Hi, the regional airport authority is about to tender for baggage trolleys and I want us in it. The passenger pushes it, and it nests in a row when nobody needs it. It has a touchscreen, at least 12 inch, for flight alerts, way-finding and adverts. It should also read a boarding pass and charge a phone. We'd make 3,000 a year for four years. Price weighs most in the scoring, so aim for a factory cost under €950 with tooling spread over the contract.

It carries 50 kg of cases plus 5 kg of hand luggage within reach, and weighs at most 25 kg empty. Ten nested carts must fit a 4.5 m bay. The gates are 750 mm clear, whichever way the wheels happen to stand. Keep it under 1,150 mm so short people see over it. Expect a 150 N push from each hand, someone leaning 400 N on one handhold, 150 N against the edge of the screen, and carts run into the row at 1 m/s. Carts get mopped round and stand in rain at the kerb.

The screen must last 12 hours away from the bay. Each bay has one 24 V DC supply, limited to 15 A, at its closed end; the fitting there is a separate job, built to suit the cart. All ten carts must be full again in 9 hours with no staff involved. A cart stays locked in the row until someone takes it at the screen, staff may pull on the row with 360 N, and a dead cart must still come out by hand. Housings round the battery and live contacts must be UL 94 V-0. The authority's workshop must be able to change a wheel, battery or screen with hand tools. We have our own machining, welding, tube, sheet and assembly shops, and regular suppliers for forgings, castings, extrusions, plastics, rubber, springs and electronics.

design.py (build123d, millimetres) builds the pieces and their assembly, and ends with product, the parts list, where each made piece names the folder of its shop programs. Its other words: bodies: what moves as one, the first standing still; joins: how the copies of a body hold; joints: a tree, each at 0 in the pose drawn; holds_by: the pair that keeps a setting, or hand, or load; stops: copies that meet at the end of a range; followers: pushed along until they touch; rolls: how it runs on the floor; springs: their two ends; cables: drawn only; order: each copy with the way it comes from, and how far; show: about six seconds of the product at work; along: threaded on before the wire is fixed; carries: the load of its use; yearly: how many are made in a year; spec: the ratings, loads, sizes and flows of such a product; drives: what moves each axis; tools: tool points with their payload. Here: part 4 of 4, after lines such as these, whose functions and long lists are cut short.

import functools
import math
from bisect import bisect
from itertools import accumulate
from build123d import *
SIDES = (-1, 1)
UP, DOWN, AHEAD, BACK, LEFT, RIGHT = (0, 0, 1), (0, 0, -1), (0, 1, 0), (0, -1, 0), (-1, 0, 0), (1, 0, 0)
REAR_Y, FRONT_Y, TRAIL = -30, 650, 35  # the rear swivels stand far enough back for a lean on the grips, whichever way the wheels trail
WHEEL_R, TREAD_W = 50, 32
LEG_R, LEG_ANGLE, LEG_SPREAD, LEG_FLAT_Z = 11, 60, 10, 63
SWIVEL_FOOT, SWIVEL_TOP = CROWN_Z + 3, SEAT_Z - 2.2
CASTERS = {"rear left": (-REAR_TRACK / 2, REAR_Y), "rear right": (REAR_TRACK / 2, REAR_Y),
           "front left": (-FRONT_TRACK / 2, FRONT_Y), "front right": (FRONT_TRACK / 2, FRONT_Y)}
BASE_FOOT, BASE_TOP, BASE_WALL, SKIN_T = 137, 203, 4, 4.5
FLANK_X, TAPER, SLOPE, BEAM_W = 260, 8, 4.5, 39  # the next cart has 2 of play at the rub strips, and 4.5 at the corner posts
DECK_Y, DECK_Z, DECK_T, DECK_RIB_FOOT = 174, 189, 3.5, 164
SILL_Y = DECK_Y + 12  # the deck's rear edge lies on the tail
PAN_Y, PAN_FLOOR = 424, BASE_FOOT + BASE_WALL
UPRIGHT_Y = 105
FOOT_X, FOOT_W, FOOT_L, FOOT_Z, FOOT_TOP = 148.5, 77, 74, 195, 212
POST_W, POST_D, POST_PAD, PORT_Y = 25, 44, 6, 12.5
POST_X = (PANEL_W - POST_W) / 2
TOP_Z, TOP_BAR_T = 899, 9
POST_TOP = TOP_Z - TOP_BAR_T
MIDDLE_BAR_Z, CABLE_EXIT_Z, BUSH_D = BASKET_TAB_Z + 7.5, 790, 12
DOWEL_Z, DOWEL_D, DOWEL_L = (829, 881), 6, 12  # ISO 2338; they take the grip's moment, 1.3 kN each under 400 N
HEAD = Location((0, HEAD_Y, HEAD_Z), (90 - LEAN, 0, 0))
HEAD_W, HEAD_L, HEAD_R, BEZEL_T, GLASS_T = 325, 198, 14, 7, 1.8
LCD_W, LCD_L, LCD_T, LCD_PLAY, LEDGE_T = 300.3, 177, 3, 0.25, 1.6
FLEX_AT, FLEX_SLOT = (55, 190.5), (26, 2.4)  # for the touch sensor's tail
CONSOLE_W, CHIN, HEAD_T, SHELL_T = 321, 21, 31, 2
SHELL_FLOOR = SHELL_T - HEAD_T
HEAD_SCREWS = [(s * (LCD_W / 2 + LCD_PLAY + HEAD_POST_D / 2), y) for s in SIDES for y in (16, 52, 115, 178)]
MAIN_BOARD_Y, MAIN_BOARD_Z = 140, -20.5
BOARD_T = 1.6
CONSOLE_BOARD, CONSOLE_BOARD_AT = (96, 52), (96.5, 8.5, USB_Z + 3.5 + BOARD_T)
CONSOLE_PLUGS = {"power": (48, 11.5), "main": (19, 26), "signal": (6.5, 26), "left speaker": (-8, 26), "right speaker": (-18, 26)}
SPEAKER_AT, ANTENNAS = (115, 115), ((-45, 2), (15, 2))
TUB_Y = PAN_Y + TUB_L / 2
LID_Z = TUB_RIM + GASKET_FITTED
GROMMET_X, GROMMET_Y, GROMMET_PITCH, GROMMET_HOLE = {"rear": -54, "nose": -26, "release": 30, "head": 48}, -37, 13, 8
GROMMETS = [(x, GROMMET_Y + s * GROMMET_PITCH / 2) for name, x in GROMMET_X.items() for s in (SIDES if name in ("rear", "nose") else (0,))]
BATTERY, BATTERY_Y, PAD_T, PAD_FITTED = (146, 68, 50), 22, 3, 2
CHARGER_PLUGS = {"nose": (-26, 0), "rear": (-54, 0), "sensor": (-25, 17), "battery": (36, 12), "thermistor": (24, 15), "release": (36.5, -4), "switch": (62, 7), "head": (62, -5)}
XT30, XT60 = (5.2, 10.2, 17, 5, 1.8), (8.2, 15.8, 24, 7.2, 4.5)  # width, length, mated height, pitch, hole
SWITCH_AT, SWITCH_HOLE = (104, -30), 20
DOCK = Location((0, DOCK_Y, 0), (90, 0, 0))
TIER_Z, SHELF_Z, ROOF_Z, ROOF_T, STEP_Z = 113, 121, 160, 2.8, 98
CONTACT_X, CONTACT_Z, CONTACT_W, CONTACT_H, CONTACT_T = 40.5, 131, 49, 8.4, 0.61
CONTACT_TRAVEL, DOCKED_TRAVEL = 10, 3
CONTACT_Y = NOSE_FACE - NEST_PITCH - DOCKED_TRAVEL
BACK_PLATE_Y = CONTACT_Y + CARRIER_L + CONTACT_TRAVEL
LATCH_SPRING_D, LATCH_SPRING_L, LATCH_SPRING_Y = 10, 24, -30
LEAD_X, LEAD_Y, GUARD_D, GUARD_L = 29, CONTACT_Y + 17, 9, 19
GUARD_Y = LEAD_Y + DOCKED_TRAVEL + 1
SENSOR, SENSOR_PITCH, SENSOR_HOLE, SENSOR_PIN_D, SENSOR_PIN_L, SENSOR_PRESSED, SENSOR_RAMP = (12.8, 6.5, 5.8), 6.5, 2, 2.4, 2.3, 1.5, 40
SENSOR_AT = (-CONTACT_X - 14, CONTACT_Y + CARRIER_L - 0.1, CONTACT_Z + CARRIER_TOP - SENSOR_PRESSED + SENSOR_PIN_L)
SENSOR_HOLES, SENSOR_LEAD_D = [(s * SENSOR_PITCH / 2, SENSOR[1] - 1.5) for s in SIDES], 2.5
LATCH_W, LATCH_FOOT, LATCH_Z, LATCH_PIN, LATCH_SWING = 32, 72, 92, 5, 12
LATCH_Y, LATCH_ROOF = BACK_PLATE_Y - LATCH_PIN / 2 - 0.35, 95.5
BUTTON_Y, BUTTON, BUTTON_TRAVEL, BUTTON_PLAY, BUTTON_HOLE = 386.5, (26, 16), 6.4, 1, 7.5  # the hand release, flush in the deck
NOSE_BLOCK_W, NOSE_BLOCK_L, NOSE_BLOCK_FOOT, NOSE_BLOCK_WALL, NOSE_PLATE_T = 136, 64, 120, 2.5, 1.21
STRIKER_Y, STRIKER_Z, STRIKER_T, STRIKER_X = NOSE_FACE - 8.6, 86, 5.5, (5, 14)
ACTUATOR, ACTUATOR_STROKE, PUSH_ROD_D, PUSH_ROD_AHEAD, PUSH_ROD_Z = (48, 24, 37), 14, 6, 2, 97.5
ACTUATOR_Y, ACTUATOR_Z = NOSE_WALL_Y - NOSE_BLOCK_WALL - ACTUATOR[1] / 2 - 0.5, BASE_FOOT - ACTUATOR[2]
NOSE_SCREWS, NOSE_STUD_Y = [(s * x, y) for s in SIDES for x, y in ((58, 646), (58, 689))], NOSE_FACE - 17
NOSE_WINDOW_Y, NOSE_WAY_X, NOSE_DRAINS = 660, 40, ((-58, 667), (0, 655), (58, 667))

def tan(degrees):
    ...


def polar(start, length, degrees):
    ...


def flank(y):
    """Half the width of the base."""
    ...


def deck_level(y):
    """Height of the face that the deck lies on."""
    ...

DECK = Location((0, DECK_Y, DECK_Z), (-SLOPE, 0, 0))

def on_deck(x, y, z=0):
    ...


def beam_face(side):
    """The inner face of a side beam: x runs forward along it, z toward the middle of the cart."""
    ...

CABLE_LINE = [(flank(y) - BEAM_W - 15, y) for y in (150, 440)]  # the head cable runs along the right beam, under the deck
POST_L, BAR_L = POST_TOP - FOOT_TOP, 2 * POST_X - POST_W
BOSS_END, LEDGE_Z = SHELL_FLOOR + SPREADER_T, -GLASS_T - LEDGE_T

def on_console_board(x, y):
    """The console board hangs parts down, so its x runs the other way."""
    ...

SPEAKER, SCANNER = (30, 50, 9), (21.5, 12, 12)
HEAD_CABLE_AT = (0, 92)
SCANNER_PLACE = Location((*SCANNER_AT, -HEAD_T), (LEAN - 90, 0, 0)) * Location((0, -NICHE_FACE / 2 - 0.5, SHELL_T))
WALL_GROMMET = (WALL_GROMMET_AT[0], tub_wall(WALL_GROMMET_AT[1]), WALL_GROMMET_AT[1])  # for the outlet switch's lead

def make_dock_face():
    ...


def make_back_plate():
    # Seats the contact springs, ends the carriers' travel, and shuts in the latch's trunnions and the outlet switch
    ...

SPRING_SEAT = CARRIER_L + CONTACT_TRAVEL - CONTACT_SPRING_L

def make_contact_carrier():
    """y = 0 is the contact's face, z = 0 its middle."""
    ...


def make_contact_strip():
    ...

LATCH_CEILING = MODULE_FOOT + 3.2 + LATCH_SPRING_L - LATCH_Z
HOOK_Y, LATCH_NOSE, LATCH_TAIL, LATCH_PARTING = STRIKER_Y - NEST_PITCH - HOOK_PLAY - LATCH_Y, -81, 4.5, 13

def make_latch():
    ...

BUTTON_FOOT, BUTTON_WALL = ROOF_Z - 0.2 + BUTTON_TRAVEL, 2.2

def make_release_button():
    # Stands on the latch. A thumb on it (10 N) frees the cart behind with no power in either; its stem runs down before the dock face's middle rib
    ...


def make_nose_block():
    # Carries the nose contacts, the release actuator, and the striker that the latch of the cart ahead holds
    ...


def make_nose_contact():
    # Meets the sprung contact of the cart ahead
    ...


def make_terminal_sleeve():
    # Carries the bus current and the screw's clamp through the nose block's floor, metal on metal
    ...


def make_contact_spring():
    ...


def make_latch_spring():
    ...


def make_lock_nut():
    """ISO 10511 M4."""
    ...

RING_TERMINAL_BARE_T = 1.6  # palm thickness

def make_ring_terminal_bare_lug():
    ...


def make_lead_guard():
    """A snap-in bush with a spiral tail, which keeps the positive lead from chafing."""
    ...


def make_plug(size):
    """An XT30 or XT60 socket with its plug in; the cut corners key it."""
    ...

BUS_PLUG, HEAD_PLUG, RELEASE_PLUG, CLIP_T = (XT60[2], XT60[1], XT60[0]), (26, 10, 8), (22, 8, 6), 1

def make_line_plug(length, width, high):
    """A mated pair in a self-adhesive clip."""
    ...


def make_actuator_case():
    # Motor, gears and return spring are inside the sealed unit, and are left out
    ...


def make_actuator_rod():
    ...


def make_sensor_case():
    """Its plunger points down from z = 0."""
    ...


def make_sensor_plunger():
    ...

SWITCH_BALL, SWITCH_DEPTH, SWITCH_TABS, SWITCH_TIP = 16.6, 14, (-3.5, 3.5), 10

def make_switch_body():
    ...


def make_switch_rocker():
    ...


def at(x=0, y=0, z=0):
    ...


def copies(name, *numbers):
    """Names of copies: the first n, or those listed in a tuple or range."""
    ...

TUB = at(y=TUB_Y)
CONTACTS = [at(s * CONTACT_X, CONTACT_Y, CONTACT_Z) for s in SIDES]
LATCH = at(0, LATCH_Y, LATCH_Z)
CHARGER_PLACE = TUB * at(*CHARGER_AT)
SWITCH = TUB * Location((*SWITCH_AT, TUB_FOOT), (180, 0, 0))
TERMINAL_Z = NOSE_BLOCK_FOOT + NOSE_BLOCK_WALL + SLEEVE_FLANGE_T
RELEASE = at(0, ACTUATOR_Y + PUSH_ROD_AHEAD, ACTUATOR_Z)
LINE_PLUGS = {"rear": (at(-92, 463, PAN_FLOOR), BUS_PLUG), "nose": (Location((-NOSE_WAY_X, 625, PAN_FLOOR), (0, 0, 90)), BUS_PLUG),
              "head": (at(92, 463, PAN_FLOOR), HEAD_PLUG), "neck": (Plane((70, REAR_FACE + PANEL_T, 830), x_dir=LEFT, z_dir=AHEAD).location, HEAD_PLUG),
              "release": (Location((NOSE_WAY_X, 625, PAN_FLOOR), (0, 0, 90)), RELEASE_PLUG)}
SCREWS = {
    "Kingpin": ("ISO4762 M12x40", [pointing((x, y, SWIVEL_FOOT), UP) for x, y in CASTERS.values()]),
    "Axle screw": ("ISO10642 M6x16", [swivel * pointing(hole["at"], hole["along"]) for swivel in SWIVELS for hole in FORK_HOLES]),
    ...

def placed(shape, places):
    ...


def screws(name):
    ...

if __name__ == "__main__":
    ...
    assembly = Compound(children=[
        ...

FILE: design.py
        CHARGER_PLACE * at(*CHARGER_PLUGS["battery"], BOARD_T) * make_plug(XT30),  # Power plug-1
        *placed(make_plug(XT60), [CHARGER_PLACE * at(*CHARGER_PLUGS[name], BOARD_T) for name in ("nose", "rear")]),  # Bus plug
        *placed(make_line_plug(*BUS_PLUG), [LINE_PLUGS[name][0] for name in ("nose", "rear")]),  # Bus line plug
        *placed(make_line_plug(*HEAD_PLUG), [LINE_PLUGS[name][0] for name in ("head", "neck")]),  # Head line plug
        LINE_PLUGS["release"][0] * make_line_plug(*RELEASE_PLUG),  # Release line plug-1
        SWITCH * make_switch_body(),  # Service switch body-1
        SWITCH * make_switch_rocker(),  # Service switch rocker-1
        DOCK * make_dock_face(),  # Dock face-1
        Location((0, BACK_PLATE_Y, 0), (90, 0, 0)) * make_back_plate(),  # Back plate-1
        *placed(make_contact_carrier(), CONTACTS),  # Contact carrier
        *placed(make_contact_strip(), CONTACTS),  # Contact strip
        *placed(make_contact_spring(), [contact * Location((0, SPRING_SEAT, 2), (-90, 0, 0)) for contact in CONTACTS]),  # Contact spring
        at(LEAD_X, GUARD_Y, ROOF_Z) * make_lead_guard(),  # Lead guard-1
        LATCH * make_latch(),  # Latch-1
        LATCH * at(0, LATCH_SPRING_Y, LATCH_CEILING - LATCH_SPRING_L) * make_latch_spring(),  # Latch spring-1
        at() * make_release_button(),  # Release button-1
        at(*SENSOR_AT) * make_sensor_case(),  # Outlet switch case-1
        at(*SENSOR_AT) * make_sensor_plunger(),  # Outlet switch plunger-1
        at() * make_nose_block(),  # Nose block-1
        at(0, ACTUATOR_Y, ACTUATOR_Z) * make_actuator_case(),  # Release actuator case-1
        RELEASE * make_actuator_rod(),  # Release actuator rod-1
        *placed(make_nose_contact(), [at(s * CONTACT_X) for s in SIDES]),  # Nose contact
        *placed(make_terminal_sleeve(), [at(s * CONTACT_X, NOSE_STUD_Y, NOSE_BLOCK_FOOT) for s in SIDES]),  # Terminal sleeve
        *placed(make_ring_terminal_bare_lug(), [Location((s * CONTACT_X, NOSE_STUD_Y, TERMINAL_Z), (0, 0, -90)) for s in SIDES]),  # Ring terminal
        *placed(make_lock_nut(), [at(s * CONTACT_X, NOSE_STUD_Y, TERMINAL_Z + RING_TERMINAL_BARE_T) for s in SIDES]),  # Terminal nut
        *screws("Axle screw"),  # Axle screw
        *screws("Deck screw"),  # Deck screw
        *screws("Cover screw"),  # Cover screw
        *screws("Cap screw"),  # Cap screw
        *screws("Rub strip screw"),  # Rub strip screw
        *screws("Guide screw"),  # Guide screw
        *screws("Bumper screw"),  # Bumper screw
        *screws("Nose block screw"),  # Nose block screw
        *screws("Nose contact screw"),  # Nose contact screw
        *screws("Module bolt"),  # Module bolt
        *screws("Lid screw"),  # Lid screw
        *screws("Strap screw"),  # Strap screw
        *screws("Charger screw"),  # Charger screw
        *screws("Dock screw"),  # Dock screw
        *screws("Pan screw"),  # Pan screw
        *screws("Back plate screw"),  # Back plate screw
        *screws("Contact screw"),  # Contact screw
        *screws("Foot bolt"),  # Foot bolt
        *screws("Post screw"),  # Post screw
        *screws("Middle bar screw"),  # Middle bar screw
        *screws("Top bar screw"),  # Top bar screw
        *screws("Notch bar screw"),  # Notch bar screw
        *screws("Grip screw"),  # Grip screw
        *screws("Rail screw"),  # Rail screw
        *screws("Strip screw"),  # Strip screw
        *screws("Basket screw"),  # Basket screw
        *screws("Front panel screw"),  # Front panel screw
        *screws("Neck screw"),  # Neck screw
        *screws("Head screw"),  # Head screw
        *screws("Shell screw"),  # Shell screw
        *screws("Main board screw"),  # Main board screw
        *screws("Console board screw"),  # Console board screw
    ])


def put(names, way=None, travel=40, **more):
    return {"put": [names] if isinstance(names, str) else names, **({"from": list(way), "travel": travel} if way else {}), **more}


def drive_in(name, numbers=None, sunk_by=0):
    """Steps that drive a kind of screw in, each along its own axis."""
    size, places = SCREWS[name]
    ways = {}
    for k in numbers or range(1, len(places) + 1):
        ways.setdefault(tuple(round(v, 5) for v in Plane(places[k - 1]).z_dir), []).append(f"{name}-{k}")
    return [put(names, way, float(size.split("x")[1]) + sunk_by + 4) for way, names in ways.items()]


def group(name, way, travel, steps):
    return [{"group": name, "steps": steps}, put("@" + name, way, travel)]


def bearing(kind, k):
    return [f"{kind} bearing inner ring-{k}", f"{kind} bearing outer ring-{k}"]


OUT_OF_GLASS = tuple(Plane(HEAD).z_dir)
BEHIND_GLASS = tuple(-Plane(HEAD).z_dir)


def caster_steps(k, name):
    a, b = 2 * k - 1, 2 * k
    wheel = [put(f"Wheel core-{k}"), put(f"Tread-{k}", in_place="poured"), put(bearing("Wheel", a), LEFT, 15), put(f"Axle-{k}", RIGHT), put(bearing("Wheel", b), RIGHT, 20),
             put(f"Wheel cover-{a}", LEFT, 15), put(f"Wheel cover-{b}", RIGHT, 15)]
    fork = [put(f"Fork-{k}"), put(bearing("Swivel", k), UP, 25), put(f"Swivel circlip-{k}", UP, 10), put(f"Dust ring-{k}", UP, 15),
            put(f"Kingpin-{k}", DOWN, 110), put(f"Seat washer-{k}", UP, 30)]
    # The wheel goes in last, so that a key reaches the kingpin's socket while its nut is drawn tight
    return [*group(name + " caster", DOWN, 30, fork), put(f"Kingpin nut-{k}", UP, 75),
            *group(name + " wheel", (0, *polar((0, 0), -1, LEG_ANGLE)), 80, wheel), *drive_in("Axle screw", (a, b))]


def contact_steps(k):
    return group(f"contact {k}", AHEAD, 60, [put(f"Contact carrier-{k}"), put(f"Contact strip-{k}", BACK, 20), *drive_in("Contact screw", (k,)), put(f"Contact spring-{k}", AHEAD, 25)])


def grip_steps(side, way):
    return group(side + " grip", way, 30, [put(f"Grip core {side}-1"), put(f"Grip {side}-1", in_place="poured")])


DOCK_STEPS = [put("Dock face-1"), *contact_steps(1), *contact_steps(2), *group("latch", AHEAD, 80, [put("Latch-1"), put("Latch spring-1", DOWN, 30)]),
              put(["Outlet switch case-1", "Outlet switch plunger-1"], AHEAD, 25), put("Back plate-1", AHEAD, 20), *drive_in("Back plate screw"), put("Lead guard-1", UP, 25)]
MODULE_STEPS = [put("Battery tub-1"), put(copies("Tub insert", 4), UP, 15), put("Wall grommet-1", BACK, 10), *group("dock", BACK, 20, DOCK_STEPS), put(copies("Sealing washer", 4), AHEAD, 10), *drive_in("Dock screw"),
                put(copies("Blind grommet", 4), AHEAD, 10), put(["Service switch body-1", "Service switch rocker-1"], DOWN, 30),
                *group("charger", UP, 70, [put("Charger board-1"), put(["Power plug-1", *copies("Bus plug", 2)], UP, 10)]), *drive_in("Charger screw"),
                put("Battery pad-1", UP, 70), put("Battery-1", UP, 70), put("Battery strap-1", UP, 50), *drive_in("Strap screw"), put("Gasket-1", UP, 10),
                *group("lid", UP, 40, [put("Lid-1"), put(copies("Grommet", len(GROMMETS)), UP, 10)]), *drive_in("Lid screw")]
NOSE_STEPS = [put("Nose block-1"), put(copies("Terminal sleeve", 2), UP, 20), put(copies("Nose contact", 2), DOWN, 20),
              *drive_in("Nose contact screw"), put(copies("Ring terminal", 2), UP, 20), put(copies("Terminal nut", 2), UP, 20),
              put(["Release actuator case-1", "Release actuator rod-1"], UP, 45)]
UPRIGHT_STEPS = [put("Middle bar-1"), put("Post-1", LEFT, 20), put("Post-2", RIGHT, 20), *drive_in("Middle bar screw"), put("Post bush-1", LEFT, 12), put(copies("Foot", 2), DOWN, 20), *drive_in("Post screw"),
                 *group("notch bar", AHEAD, 50, [put("Notch bar-1"), put(copies("Clinch nut", 3), BACK, 8)]), *drive_in("Notch bar screw"),
                 put(copies("Grip dowel", (1, 2)), LEFT, 15), put(copies("Grip dowel", (3, 4)), RIGHT, 15),
                 *grip_steps("left", LEFT), *grip_steps("right", RIGHT), *drive_in("Grip screw", sunk_by=POST_W - POST_PAD), put("Side rail-1", LEFT, 20), put("Side rail-2", RIGHT, 20), *drive_in("Rail screw")]
FACE_STEPS = [put("Bezel-1"), put(copies("Bezel insert", len(HEAD_SCREWS)), BEHIND_GLASS, 10), put("Cover glass-1", OUT_OF_GLASS, 10), put("LCD panel-1", BEHIND_GLASS, 15),
              put("Head seal-1", BEHIND_GLASS, 25), put("Console-1", BEHIND_GLASS, 15), put("Console board-1", BEHIND_GLASS, 20), *drive_in("Console board screw")]
HEAD_STEPS = [put("Neck-1"), put("Rear shell-1", OUT_OF_GLASS, 10), put("Heat spreader-1", OUT_OF_GLASS, 25), *drive_in("Head screw"),
              put(["Thermal pad-1", "Scanner-1", *copies("Speaker", 2), *copies("Antenna", 2)], OUT_OF_GLASS, 25), put("Main board-1", OUT_OF_GLASS, 20), *drive_in("Main board screw"),
              *group("screen", OUT_OF_GLASS, 30, FACE_STEPS), *drive_in("Shell screw")]
ORDER = [put("Base-1"), *[step for k, name in enumerate(CASTERS, 1) for step in caster_steps(k, name)], put(copies("Corner cap", 2), UP, 15), *drive_in("Cap screw"),
         *[put(f"Rub strip-{k}", tuple(beam_face(s).z_dir), 20) for k, s in enumerate(SIDES, 1)], *drive_in("Rub strip screw"),
         put(["Nesting guide left-1", "Nesting guide right-1"], DOWN, 20), *drive_in("Guide screw"), put("Bumper-1", DOWN, 65), *drive_in("Bumper screw"),
         *group("nose", DOWN, 20, NOSE_STEPS), *drive_in("Nose block screw"), *group("module", DOWN, 40, MODULE_STEPS), *drive_in("Pan screw"), *drive_in("Module bolt"), put("Release button-1", UP, 90),
         put("Foot bush-1", DOWN, 30), *group("upright", UP, 30, UPRIGHT_STEPS), *drive_in("Foot bolt"), put([*copies("Bus line plug", 2), "Head line plug-1", "Release line plug-1"], UP, 35),
         *group("deck", tuple(Plane(DECK).z_dir), 25, [put("Deck-1"), put("Deck mat-1", in_place="poured"), put(copies("Cover insert", 2), tuple(Plane(DECK).z_dir), 15),
                                                              put("Button cover-1", tuple(Plane(DECK).z_dir), 15), *drive_in("Cover screw")]), *drive_in("Deck screw"),
         put("Rear panel-1", BACK, 10), put(copies("Poster strip", 2), BACK, 20), *drive_in("Strip screw"), put("Basket-1", BACK, 20), *drive_in("Basket screw"),
         put("Top bar-1", UP, 25), *drive_in("Top bar screw"), put("Neck bush-1", DOWN, 22), *group("head", UP, 30, HEAD_STEPS), *drive_in("Neck screw"),
         put("Head line plug-2", AHEAD, 50), put("Front panel-1", AHEAD, 20), *drive_in("Front panel screw")]


def cable(d, finish, *points, start="frame"):
    return {"d": d, "finish": finish, "through": [[start if k == 0 else "frame", list(p), list(way)] for k, (p, way) in enumerate(points)]}


def head_cable(d, finish, *points):
    return cable(d, finish, *[((HEAD * at(*p)).position, Plane(HEAD).from_local_coords(way) - HEAD.position) for p, way in points])


def plug_top(name, y=0):
    high = {"nose": XT60[2], "rear": XT60[2], "battery": XT30[2]}.get(name, 6)
    return (CHARGER_PLACE * at(CHARGER_PLUGS[name][0], CHARGER_PLUGS[name][1] + y, BOARD_T + high)).position


def plug_end(name, end, aside=0):
    place, (length, _, high) = LINE_PLUGS[name]
    return (place * at(end * length / 2, aside, CLIP_T + high / 2)).position


def out_of_tub(name, side=0):
    """From a plug of the charger board up through its grommet."""
    x, y = GROMMET_X[name], TUB_Y + GROMMET_Y + side * GROMMET_PITCH / 2
    return (plug_top(name, side * XT60[3] / 2), UP), ((x, y, LID_Z - 5), UP), ((x, y, BASE_FOOT - 1), UP)


def to_nose(x):
    return [((x, y, deck_level(y) - 5), (0, 1, -tan(SLOPE))) for y in (488, 603)]


def console_plug(name):
    return (*on_console_board(*CONSOLE_PLUGS[name]), CONSOLE_BOARD_AT[2] - BOARD_T - 3)


def bus_leads(side, pole, finish):
    """One pole of the charging bus: from the nose contact through its plug to the charger board, and on through another to the rear contact."""
    aside, x = side * XT60[3] / 2, side * LEAD_X
    across_cup = [((27, NOSE_WINDOW_Y - 1, 131.5), LEFT), ((-20, NOSE_WINDOW_Y + 1, 132), LEFT), ((-32, NOSE_WINDOW_Y - 1, 141), (-0.6, -0.45, 1))] if side > 0 else [((-CONTACT_X, NOSE_WINDOW_Y + 0.5, 137), (0, -0.5, 1))]
    return [cable(3.2, finish, ((side * CONTACT_X, NOSE_STUD_Y - 14, TERMINAL_Z + 2.1), BACK), *across_cup, ((aside - NOSE_WAY_X, NOSE_WINDOW_Y - 12, 147.4), BACK), (plug_end("nose", 1, -aside), BACK)),
            cable(3.2, finish, *out_of_tub("nose", side), *to_nose(2 * side - NOSE_WAY_X), (plug_end("nose", -1, -aside), AHEAD)),
            cable(3.2, finish, *out_of_tub("rear", side), (plug_end("rear", 1, aside), LEFT)),
            cable(3.2, finish, ((x, LEAD_Y, CONTACT_Z + CONTACT_H / 2), UP), ((x, GUARD_Y - 1, ROOF_Z - 3), UP), ((x, GUARD_Y + 10.5, 167.5), AHEAD), ((x, PAN_Y + 4, 165), (0, 1, -0.15)),
                  ((x - 18, 442 - 2 * side, 158 - 2 * side), (-1, 0, -0.1)), ((-100, 440 - 2 * side, 151), (-1, 0, -0.1)), ((-117 - 2 * side, 451, 148), AHEAD),
                  (plug_end("rear", -1, aside), RIGHT), start=pole + " contact")]


def along_beam(y):
    return (flank(y) - BEAM_W - 15, y, deck_level(y) - 5), (tan(TAPER), -1, tan(SLOPE))


# Charging bus, 24 V from a dock that limits its current to 15 A: nose contacts, 2.5 mm2 leads, 30 A plugs, the outlet's transistor Q4, rear contacts.
# The rear contacts are dead until the next cart has pushed them in and closed the outlet switch, and again before they part. Their hot-swap controller U4
# starts at 1.7 A, and trips in 5 ms above 13.75 A, or at once if a short pulls the bus under 19 V.
# A charging cart takes 1.3 A, so ten charge at a time; in a longer row U2 holds the charger off until the fleet's server gives the cart its turn.
# The two rear leads are fine-stranded silicone wire, soldered to the contact strips.
# Charge, 12.6 V 2 A: fuse F1, blocking diode, charger U1 and fuse F2 feed the pack alone, 16 Ah in 8.5 h; its thermistor stops the charge when it is hot or cold.
# Head, 9.6 to 24 V 3 A: from the bus through F1 and a diode of its own when docked, else from the pack through the cut-off Q1; then the service switch, and the four-core cable up the right post.
# The controller U2 reads pack, bus and charger, reports on the cable's serial pair, has the screen sleep in the row, and shuts down at 9.9 V or when 16 Ah has left the pack.
# Release, 9.9 to 12.6 V, 2.5 A at most, for 4 s: from the pack through the actuator and Q3, when the user takes the cart at its screen. It moves a rod 14, so there is no stop circuit.
# Two rails of 5 V 3 A from the console board's converters: one for the main board and the amplifier of the two speakers, one for the USB sockets, which the main board turns off when phones have had 20 Wh since the last charge.
# The main board feeds and reads the LCD panel, touch glass, scanner and antennas.
CABLES = [
    *bus_leads(-1, "left", "#27406b plastic"), *bus_leads(1, "right", "#33241d plastic"),
    cable(3, "grey plastic", *out_of_tub("release"), *to_nose(NOSE_WAY_X), (plug_end("release", -1), AHEAD)),

    cable(3, "grey plastic", ((0, ACTUATOR_Y - ACTUATOR[1] / 2, 133), BACK), ((3, NOSE_WINDOW_Y + 7, 134.6), (0.3, -1, 0.35)), ((11, NOSE_WINDOW_Y - 3, 143.5), (0.7, -0.7, 0.8)),
          ((28, NOSE_WINDOW_Y - 13, 147.4), (1, -0.4, 0)), (plug_end("release", 1), BACK)),
    cable(SENSOR_LEAD_D, "black rubber", (Vector(SENSOR_AT) + (-SENSOR[0] / 2, 0, SENSOR[1] / 2), LEFT), ((-74, 413, 129), DOWN),
          *[((TUB * at(*WALL_GROMMET) * at(y=y)).position, AHEAD) for y in (-3, 7)], ((-48, plug_top("sensor").Y, 110), RIGHT), (plug_top("sensor"), DOWN)),
    cable(4.5, "black rubber", *out_of_tub("head"), ((62, 459, 147.5), (1, 0.3, 0)), (plug_end("head", -1), RIGHT)),
    cable(4.5, "black rubber", (plug_end("head", 1), RIGHT), ((130, 458, 155), (1, -0.6, 0.5)), along_beam(434), along_beam(300), along_beam(215), ((CABLE_LINE[0][0] - 5, SILL_Y - 2, 179.5), (0.1, -1, -0.05)),
          ((183, 140, 178), BACK), ((POST_X + 8, UPRIGHT_Y + 12, 178), (-0.7, -1, 0.15)), ((POST_X, UPRIGHT_Y, FOOT_Z - 2), UP), ((POST_X, UPRIGHT_Y, 240), UP), ((POST_X, UPRIGHT_Y, 700), UP),
          ((POST_X + 4, UPRIGHT_Y, CABLE_EXIT_Z - 14), UP), ((BAR_L / 2 + 2, UPRIGHT_Y, CABLE_EXIT_Z), LEFT), (plug_end("neck", -1), LEFT)),
    cable(4.5, "black rubber", (plug_end("neck", 1), LEFT), ((0, UPRIGHT_Y + 3, POST_TOP - 5), UP), ((0, UPRIGHT_Y + 3, TOP_Z + 6), UP),
          ((HEAD * at(*HEAD_CABLE_AT, -HEAD_T + 2)).position, (0, -1, 0.45)), ((HEAD * at(0, 68, -14)).position, tuple(-Plane(HEAD).y_dir)), ((HEAD * at(*console_plug("power"))).position, RIGHT)),
    cable(1.6, "grey plastic", (plug_end("neck", 1, -3.1), LEFT), ((-3.3, UPRIGHT_Y + 3, POST_TOP - 5), UP), ((-3.3, UPRIGHT_Y + 3, TOP_Z + 6), UP),
          ((HEAD * at(-3.5, HEAD_CABLE_AT[1], -HEAD_T + 2)).position, (0, -1, 0.45)), ((HEAD * at(-4, 70, -14)).position, tuple(-Plane(HEAD).y_dir)), ((HEAD * at(-14, 60, -15)).position, LEFT),
          *[((HEAD * at(-24, y, z)).position, tuple(Plane(HEAD).y_dir)) for y, z in ((74, -16), (MAIN_BOARD_Y - 27, MAIN_BOARD_Z + 4.5))]),
    *[cable(2.2, finish, ((CHARGER_PLUGS["battery"][0] + 2 * s, TUB_Y + BATTERY_Y - BATTERY[1] / 2, 109), BACK), (plug_top("battery", s * XT30[3] / 2), DOWN)) for s, finish in zip(SIDES, ("black rubber", "red plastic"))],
    cable(1.6, "white plastic", ((20, TUB_Y + BATTERY_Y - BATTERY[1] / 2, 108), BACK), (plug_top("thermistor"), DOWN)),
    *[cable(2, "red plastic", (plug_top("switch", -0.57 * y), UP), ((83, TUB_Y + SWITCH_AT[1] - y, 112), RIGHT), ((SWITCH * at(0, y, -SWITCH_DEPTH - 8)).position, DOWN)) for y in SWITCH_TABS],
    head_cable(3, "black rubber", (console_plug("main"), AHEAD), ((68, 54, -18), (-0.5, 1, 0)), ((42, MAIN_BOARD_Y - 27, MAIN_BOARD_Z + 4.5), AHEAD)),
    head_cable(2, "grey plastic", (console_plug("signal"), AHEAD), ((76, 56, -14), (-1, 1, 0)), ((24, MAIN_BOARD_Y - 27, MAIN_BOARD_Z + 4.5), AHEAD)),
    head_cable(1.6, "red plastic", (console_plug("right speaker"), AHEAD), ((SPEAKER_AT[0], 56, -20), AHEAD), ((SPEAKER_AT[0], SPEAKER_AT[1] - SPEAKER[1] / 2, -22), AHEAD)),
    head_cable(1.6, "red plastic", (console_plug("left speaker"), AHEAD), ((80, 43, -13), LEFT), ((-90, 50, -14), (-1, 0.3, 0)), ((-SPEAKER_AT[0], SPEAKER_AT[1] - SPEAKER[1] / 2, -22), AHEAD)),
    head_cable(2, "grey plastic", ((SCANNER_PLACE * at(0, 3, SCANNER[2])).position, AHEAD), ((-42, MAIN_BOARD_Y - 27, MAIN_BOARD_Z + 4.5), AHEAD)),
    head_cable(0.3, "copper", ((0, MAIN_BOARD_Y + 25, MAIN_BOARD_Z + 3.6), UP), ((0, MAIN_BOARD_Y + 8, LEDGE_Z - LCD_T), UP)),
    head_cable(0.3, "copper", ((30, MAIN_BOARD_Y + 27.5, MAIN_BOARD_Z + 2.6), AHEAD), ((*FLEX_AT, -BEZEL_T - 3), UP), ((*FLEX_AT, -GLASS_T), UP)),
    *[head_cable(1.1, "black rubber", ((-58, MAIN_BOARD_Y + k * 8, MAIN_BOARD_Z + 2.2), LEFT), ((-72 - 4 * k, 110, -22), BACK), ((x, 36, -22), BACK), ((x, y + 3, SHELL_FLOOR + 0.8), (0, -1, -0.5)))
      for k, (x, y) in enumerate(ANTENNAS[::-1])]]

BLUE, BLACK, GREY = "#a0bbcb paint", "#242627 plastic", "#777777 plastic"
MADE = {
    "Base": ("aluminium A380", BLUE), "Deck": ("PP-GF30", "#3c3943 plastic"), "Deck mat": ("TPE", "black rubber"), "Corner cap": ("ABS", "#a0bbcb plastic"), "Rub strip": ("acetal (POM)", "#6a676a plastic"),
    "Nesting guide left": ("PA6", "#34343a plastic"), "Nesting guide right": ("PA6", "#34343a plastic"), "Bumper": ("TPU", "black rubber"),
    "Fork": ("aluminium A380", BLUE), "Dust ring": ("ABS", "#a0bbcb plastic"), "Seat washer": ("steel C45", "zinc steel"),
    "Wheel core": ("PP", GREY), "Tread": ("TPE", "#303236 plastic"), "Axle": ("stainless steel 303", "stainless steel"), "Wheel cover": ("ABS", "#e9ebec plastic"),
    "Foot": ("aluminium A380", "#202122 paint"), "Post": ("aluminium 6063-T6", "aluminium"), "Middle bar": ("aluminium 6063-T6", "aluminium"), "Top bar": ("aluminium 6063-T6", "#202122 paint"),
    "Notch bar": ("steel DC01", "#1a1b1b paint"), "Rear panel": ("ABS", BLACK), "Front panel": ("ABS", BLACK), "Poster strip": ("ABS", BLACK), "Side rail": ("aluminium A380", BLUE),
    "Basket": ("PP", GREY), "Grip core left": ("structural steel S355", "zinc steel"), "Grip core right": ("structural steel S355", "zinc steel"),
    "Grip left": ("foam", "#28272a plastic"), "Grip right": ("foam", "#28272a plastic"),  # polyurethane with an integral skin
    "Neck": ("aluminium A380", "#202122 paint"), "Rear shell": ("PC-ABS", "#303235 plastic"), "Heat spreader": ("aluminium 6061-T6", "aluminium"),
    "Console": ("PC-ABS", "#303235 plastic"), "Console board": ("FR4", "green"), "Bezel": ("PC-ABS", "#8d8f8e plastic"),
    "Battery tub": ("PC-ABS V0", BLACK), "Gasket": ("foam", "grey rubber"), "Lid": ("PC-ABS V0", BLACK), "Battery pad": ("foam", "grey rubber"),
    "Battery strap": ("galvanised steel DX51D", "zinc steel"), "Charger board": ("FR4", "green"), "Dock face": ("PC-ABS V0", BLACK), "Back plate": ("PA6-GF30 V0", BLACK),
    "Contact carrier": ("PA6-GF30 V0", BLACK), "Contact strip": ("phosphor bronze", "gold"), "Contact spring": ("stainless steel 304", "stainless steel"),
    "Latch": ("acetal (POM)", "#b8622c plastic"), "Latch spring": ("stainless steel 304", "stainless steel"), "Release button": ("PA6-GF30 V0", BLACK), "Button cover": ("PA6-GF30 V0", BLACK),
    "Nose block": ("PA6-GF30 V0", BLACK), "Nose contact": ("brass C260", "gold"), "Terminal sleeve": ("brass C360", "nickel")}
SWITCH_NAME = "splash-proof round rocker switch with panel gasket, hole 20, on-off, 6 A 250 V"
ACTUATOR_NAME = "sealed geared lock actuator 12 V (9 to 15 V), 2.5 A at stall, stroke 14, 35 N at 9 V, with return spring, case 48 x 37 x 24"
SENSOR_NAME = "sealed subminiature microswitch 12.8 x 6.5 x 5.8 for cams, gold contacts, 0.1 A 30 V, pretravel 0.8, travel 2.1, with lead"
SWIVEL_NAME = "double-row angular-contact ball bearing 3201-2RS, 12 x 32 x 15.9"
BOUGHT = {
    **{name: {"bought": size, "finish": "blackened steel"} for name, (size, _) in SCREWS.items()},
    **{name: {"bought": SCREWS[name][0]} for name in ("Kingpin", "Axle screw", "Nose contact screw")},
    **{f"Wheel bearing {ring} ring": {"bought": "BEARING 6001"} for ring in ("inner", "outer")},
    **{f"Swivel bearing {ring} ring": {"bought": SWIVEL_NAME, "material": "bearing steel", "finish": "steel", "grams": grams} for ring, grams in (("inner", 20), ("outer", 38))},
    "Swivel circlip": {"bought": "internal circlip DIN 472 32 x 1.2", "material": "spring steel", "finish": "blackened steel", "grams": 2.2, "flexible": True},
    "Grip dowel": {"bought": f"ISO2338 {DOWEL_D}x{DOWEL_L}"},
    "Kingpin nut": {"bought": "serrated flange nut M12, class 8, zinc plated, DIN 6923", "material": "steel, class 8", "finish": "zinc steel", "grams": 22.3,
                    "threads": [{"male": False, "d": 12, "pitch": 1.75, "from": [0, 0, 0], "to": [0, 0, 12]}]},
    "Terminal nut": {"bought": "ISO10511 M4"}, "Clinch nut": {"bought": "CLINCH M4"},
    "Bezel insert": {"bought": "INSERT M3x6"}, "Cover insert": {"bought": "INSERT M3x6"},
    "Tub insert": {"bought": "heat-set insert M6 x 10, for hole 8", "material": "brass", "finish": "brass", "grams": 2.3,
                   "threads": [{"male": False, "d": 6, "pitch": 1, "from": [0, 0, 0], "to": [0, 0, -10]}]},
    "Blind grommet": {"bought": "blind sealing grommet, hole 8, panel 2.5", "material": "rubber", "finish": "black rubber", "grams": 0.4},
    "Grommet": {"bought": "quick-fit sealing grommet, hole 8, panel 3, for cable 3 to 5", "material": "rubber", "finish": "black rubber", "grams": 0.4},
    "Sealing washer": {"bought": "nylon sealing washer 3.5 x 7.5 x 0.8", "material": "PA6", "finish": "white plastic", "grams": 0.04},
    **{f"{place} bush": {"bought": f"nylon snap bush {BUSH_D} x {length}", "material": "PA6", "finish": "black plastic", "grams": length / 25, "flexible": True}
       for place, length in (("Foot", 24), ("Post", 8), ("Neck", 18))},
    "Ring terminal": {"bought": "bare ring terminal 2.5 mm2, M4", "material": "copper, tinned", "finish": "tin", "grams": 1.2},
    "Lead guard": {"bought": "nylon snap bush with spiral bend guard 9 x 19", "material": "PA6", "finish": "black plastic", "grams": 0.3, "flexible": True},
    "Power plug": {"bought": "XT30 connector, board socket and cable plug, 15 A", "material": "PA6", "finish": "yellow plastic", "grams": 2},
    "Bus plug": {"bought": "XT60 connector, board half and cable half, 30 A", "material": "PA6", "finish": "yellow plastic", "grams": 7},
    "Bus line plug": {"bought": "XT60 connector, two cable halves, 30 A, in a self-adhesive clip", "material": "PA6", "finish": "yellow plastic", "grams": 8},
    "Head line plug": {"bought": "latching wire-to-wire connector, 2 x 2 poles, pitch 2.5, 3 A, in a self-adhesive clip", "material": "PA6", "finish": "black plastic", "grams": 2},
    "Release line plug": {"bought": "latching wire-to-wire connector, 2 poles, pitch 2.5, 3 A, in a self-adhesive clip", "material": "PA6", "finish": "black plastic", "grams": 1.2},
    "Release actuator case": {"bought": ACTUATOR_NAME, "material": "PBT-GF30", "finish": "black plastic", "grams": 62},
    "Release actuator rod": {"bought": ACTUATOR_NAME, "material": "stainless steel", "finish": "stainless steel", "grams": 10},
    "Outlet switch case": {"bought": SENSOR_NAME, "material": "pbt", "finish": "black plastic", "grams": 0.7},
    "Outlet switch plunger": {"bought": SENSOR_NAME, "material": "pbt", "finish": "black plastic", "grams": 0.02},
    "Wall grommet": {"bought": "sealing grommet, hole 8, panel 2.5, for cable 2.5 to 4", "material": "rubber", "finish": "black rubber", "grams": 0.4},
    "Head seal": {"bought": "self-adhesive closed-cell EPDM foam strip 2 x 2.5, cut to length", "material": "foam", "finish": "black rubber", "grams": 0.8},
    "Service switch body": {"bought": SWITCH_NAME, "material": "pa6", "finish": "black plastic", "grams": 4.1},
    "Service switch rocker": {"bought": SWITCH_NAME, "material": "pc", "finish": "black plastic", "grams": 1.6},
    "Battery": {"bought": "lithium-ion battery pack 3S4P 11.1 V 20 Ah with protection board and thermistor", "finish": "blue plastic", "grams": 890},
    "Main board": {"bought": "Android computer board 5 V 4 W, 4 GB, with Wi-Fi and compass", "material": "FR4", "finish": "green", "grams": 55},
    "Thermal pad": {"bought": "thermal gap pad 20 x 20 x 4", "material": "silicone", "finish": "grey rubber", "grams": 3},
    "LCD panel": {"bought": "LCD panel 13.3 inch 1920 x 1080, 300 cd/m2, with LED backlight 4 W", "finish": "#34508f plastic", "grams": 260},
    "Cover glass": {"bought": "toughened cover glass with capacitive touch sensor, 13.3 inch", "material": "glass", "finish": "clear", "grams": 280},
    "Speaker": {"bought": "boxed loudspeaker 30 x 50, 8 ohm, 2 W", "finish": "black plastic", "grams": 14},
    "Scanner": {"bought": "2D barcode scanner module 21.5 x 12 x 12, 5 V 1 W, reads from 40 to 250", "finish": "black plastic", "grams": 4},
    "Antenna": {"bought": "self-adhesive Wi-Fi antenna 32 x 10", "finish": "black plastic", "grams": 1}}

product = {
    "name": "Smart airport baggage cart",
    "yearly": 3000,
    "pieces": {**{name: {"folder": name.lower().replace(" ", "_"), "material": material, "finish": finish} for name, (material, finish) in MADE.items()}, **BOUGHT},
    "bodies": {
        "frame": ["Base-1"],
        **{f"{name} fork": [*[f"{piece}-{k}" for piece in ("Fork", "Dust ring", "Axle", "Swivel bearing outer ring", "Swivel circlip")],
                            *[f"{piece}-{n}" for n in (2 * k - 1, 2 * k) for piece in ("Wheel bearing inner ring", "Wheel cover", "Axle screw")]]
           for k, name in enumerate(CASTERS, 1)},
        **{f"{name} wheel": [f"Wheel core-{k}", f"Tread-{k}", *copies("Wheel bearing outer ring", (2 * k - 1, 2 * k))] for k, name in enumerate(CASTERS, 1)},
        **{f"{side} contact": [f"Contact carrier-{k}", f"Contact strip-{k}", f"Contact screw-{k}"] for k, side in ((1, "left"), (2, "right"))},
        "latch": ["Latch-1"], "release rod": ["Release actuator rod-1"], "release button": ["Release button-1"], "switch plunger": ["Outlet switch plunger-1"], "switch rocker": ["Service switch rocker-1"]},
    "joins": [
        *[[f"Wheel bearing outer ring-{n}", f"Wheel core-{(n + 1) // 2}", "press"] for n in range(1, 9)],
        *[[f"{piece}-{k}", f"{host}-{k}", how] for k in range(1, 5) for piece, host, how in (
            ("Tread", "Wheel core", "overmould"), ("Swivel bearing outer ring", "Fork", "press"), ("Swivel circlip", "Fork", "snap"), ("Dust ring", "Fork", "press"))],
        *[[f"Grip dowel-{n}", f"Post-{(n + 1) // 2}", "press"] for n in range(1, 5)], ["Deck mat-1", "Deck-1", "overmould"],
        *[[f"Grip {side}-1", f"Grip core {side}-1", "overmould"] for side in ("left", "right")],
        *[[name, host, how] for names, host, how in (
            (copies("Clinch nut", 3), "Notch bar-1", "press"), (copies("Cover insert", 2), "Deck-1", "press"), (copies("Bezel insert", len(HEAD_SCREWS)), "Bezel-1", "press"),
            (copies("Tub insert", 4), "Battery tub-1", "press"), (["Cover glass-1", "LCD panel-1", "Head seal-1"], "Bezel-1", "glue"), (["Power plug-1", *copies("Bus plug", 2)], "Charger board-1", "solder"),
            ([*copies("Bus line plug", 2), "Head line plug-1", "Release line plug-1"], "Base-1", "glue"), (["Head line plug-2"], "Rear panel-1", "glue"), ([*copies("Blind grommet", 4), "Wall grommet-1"], "Battery tub-1", "snap"),
            (["Scanner-1", *copies("Speaker", 2), *copies("Antenna", 2)], "Rear shell-1", "glue"), (["Thermal pad-1"], "Heat spreader-1", "glue"),
            (["Battery pad-1"], "Battery tub-1", "glue"), (copies("Grommet", len(GROMMETS)), "Lid-1", "snap"), (["Service switch body-1"], "Battery tub-1", "snap"), (["Lead guard-1"], "Dock face-1", "snap"),
            (["Foot bush-1"], "Base-1", "snap"), (["Post bush-1"], "Post-2", "snap"), (["Neck bush-1"], "Top bar-1", "snap")) for name in names]],
    "joints": [
        *[{"name": f"{name} swivel", "type": "hinge", "on": "frame", "moves": f"{name} fork", "at": [x, y, SWIVEL_FOOT], "axis": UP} for name, (x, y) in CASTERS.items()],
        *[{"name": f"{name} wheel", "type": "hinge", "on": f"{name} fork", "moves": f"{name} wheel", "at": [x, y - TRAIL, WHEEL_R], "axis": RIGHT} for name, (x, y) in CASTERS.items()],
        *[{"name": f"{side} contact", "type": "slide", "on": "frame", "moves": f"{side} contact", "at": contact.position, "axis": AHEAD, "range": [0, CONTACT_TRAVEL]}
          for side, contact in zip(("left", "right"), CONTACTS)],
        {"name": "latch", "type": "hinge", "on": "frame", "moves": "latch", "at": LATCH.position, "axis": RIGHT, "range": [0, LATCH_SWING]},
        {"name": "release", "type": "slide", "on": "frame", "moves": "release rod", "at": RELEASE.position, "axis": DOWN, "range": [0, ACTUATOR_STROKE]},
        {"name": "hand release", "type": "slide", "on": "frame", "moves": "release button", "at": [0, BUTTON_Y, BUTTON_FOOT], "axis": DOWN, "range": [-BUTTON_PLAY, BUTTON_TRAVEL], "holds_by": "hand"},
        {"name": "outlet switch", "type": "slide", "on": "frame", "moves": "switch plunger", "at": SENSOR_AT, "axis": UP, "range": [0, SENSOR_PIN_L - 0.2]},
        {"name": "service switch", "type": "hinge", "on": "frame", "moves": "switch rocker", "at": SWITCH.position, "axis": LEFT, "range": [0, 2 * SWITCH_TIP],
         "holds_by": ["Service switch rocker-1", "Service switch body-1"]}],
    "stops": [*[{"joint": f"{side} contact", "at": travel, "between": [f"Contact carrier-{k}", other]}
                for k, side in ((1, "left"), (2, "right")) for travel, other in ((0, "Dock face-1"), (CONTACT_TRAVEL, "Back plate-1"))],
              *[{"joint": "latch", "at": angle, "between": ["Latch-1", "Dock face-1"]} for angle in (0, LATCH_SWING)],
              *[{"joint": "release", "at": stroke, "between": ["Release actuator rod-1", "Release actuator case-1"]} for stroke in (0, ACTUATOR_STROKE)],
              *[{"joint": "hand release", "at": travel, "between": ["Release button-1", other]} for travel, other in ((-BUTTON_PLAY, "Deck-1"), (BUTTON_TRAVEL, "Dock face-1"))]],
    "followers": [{"joint": "latch", "between": ["Latch-1", "Release button-1"], "toward": -1},
                  {"joint": "outlet switch", "between": ["Outlet switch plunger-1", "Contact carrier-1"], "toward": -1}],
    "springs": [*[{"copy": f"Contact spring-{k}", "from": ["frame", [s * CONTACT_X, BACK_PLATE_Y, CONTACT_Z + 2]], "to": [f"{side} contact", [s * CONTACT_X, CONTACT_Y + SPRING_SEAT, CONTACT_Z + 2]]}
                  for k, side, s in ((1, "left", -1), (2, "right", 1))],
                {"copy": "Latch spring-1", "from": ["frame", [0, LATCH_Y + LATCH_SPRING_Y, LATCH_Z + LATCH_CEILING - LATCH_SPRING_L]], "to": ["latch", [0, LATCH_Y + LATCH_SPRING_Y, LATCH_Z + LATCH_CEILING]]}],
    "rolls": {"along": AHEAD, "wheels": [[f"{name} wheel", f"Tread-{k}"] for k, name in enumerate(CASTERS, 1)]},
    "cables": CABLES,
    "order": ORDER,
    # It is pushed, and has no brake: the latch holds it in a row. The release's rod works the latch of the cart ahead:
    # it needs 5 N, and 0.29 N more for each N of pull on the cart (19 N under 50 N), and has 35 N even from a flat pack
    "drives": [{"joint": "release", "by": ["Release actuator case-1", "Release actuator rod-1"], "rated": 35, "peak": 35, "speed": 35}],
    "tools": [{"on": "Deck-1", "at": on_deck(0, 240, DECK_T), "payload_kg": 50}],
    "carries": [{"on": ["Deck-1"], "newtons": 490}, {"on": ["Basket-1"], "newtons": 49}],
    "show": [{"light": True, "seconds": 0.4},
             {"move": {"roll": 500}, "seconds": 1.6},
             {"move": {"left contact": DOCKED_TRAVEL, "right contact": DOCKED_TRAVEL}, "seconds": 0.5},
             {"move": {"release": ACTUATOR_STROKE}, "seconds": 0.4},
             {"move": {"hand release": BUTTON_TRAVEL - 0.4}, "seconds": 0.4},
             {"move": {"left contact": 0, "right contact": 0, **{f"{name} swivel": 180 for name in CASTERS}}, "seconds": 1.2},
             {"move": {"roll": 0, "release": 0, "hand release": 0}, "seconds": 1.6}],
    "spec": {"size": [548, None, 1027], "grams": 20000,
             "volts": 11.1, "watts": 12, "run_hours": 12,
             "loads": [*({"on": f"Grip core {side}-1", "newtons": 150, "way": AHEAD} for side in ("left", "right")),
                       {"on": "Grip core right-1", "newtons": 400, "way": DOWN},
                       {"on": "Latch-1", "newtons": 360, "way": BACK, "at": (LATCH * at(0, HOOK_Y, -1)).position},
                       *({"on": "Nose block-1", "newtons": 180, "way": AHEAD, "at": (s * sum(STRIKER_X) / 2, STRIKER_Y, LATCH_Z - 1)} for s in SIDES),
                       {"on": "Bezel-1", "newtons": 150, "way": BEHIND_GLASS, "at": (HEAD * at(HEAD_W / 2 - 1, HEAD_L / 2)).position}]},
}
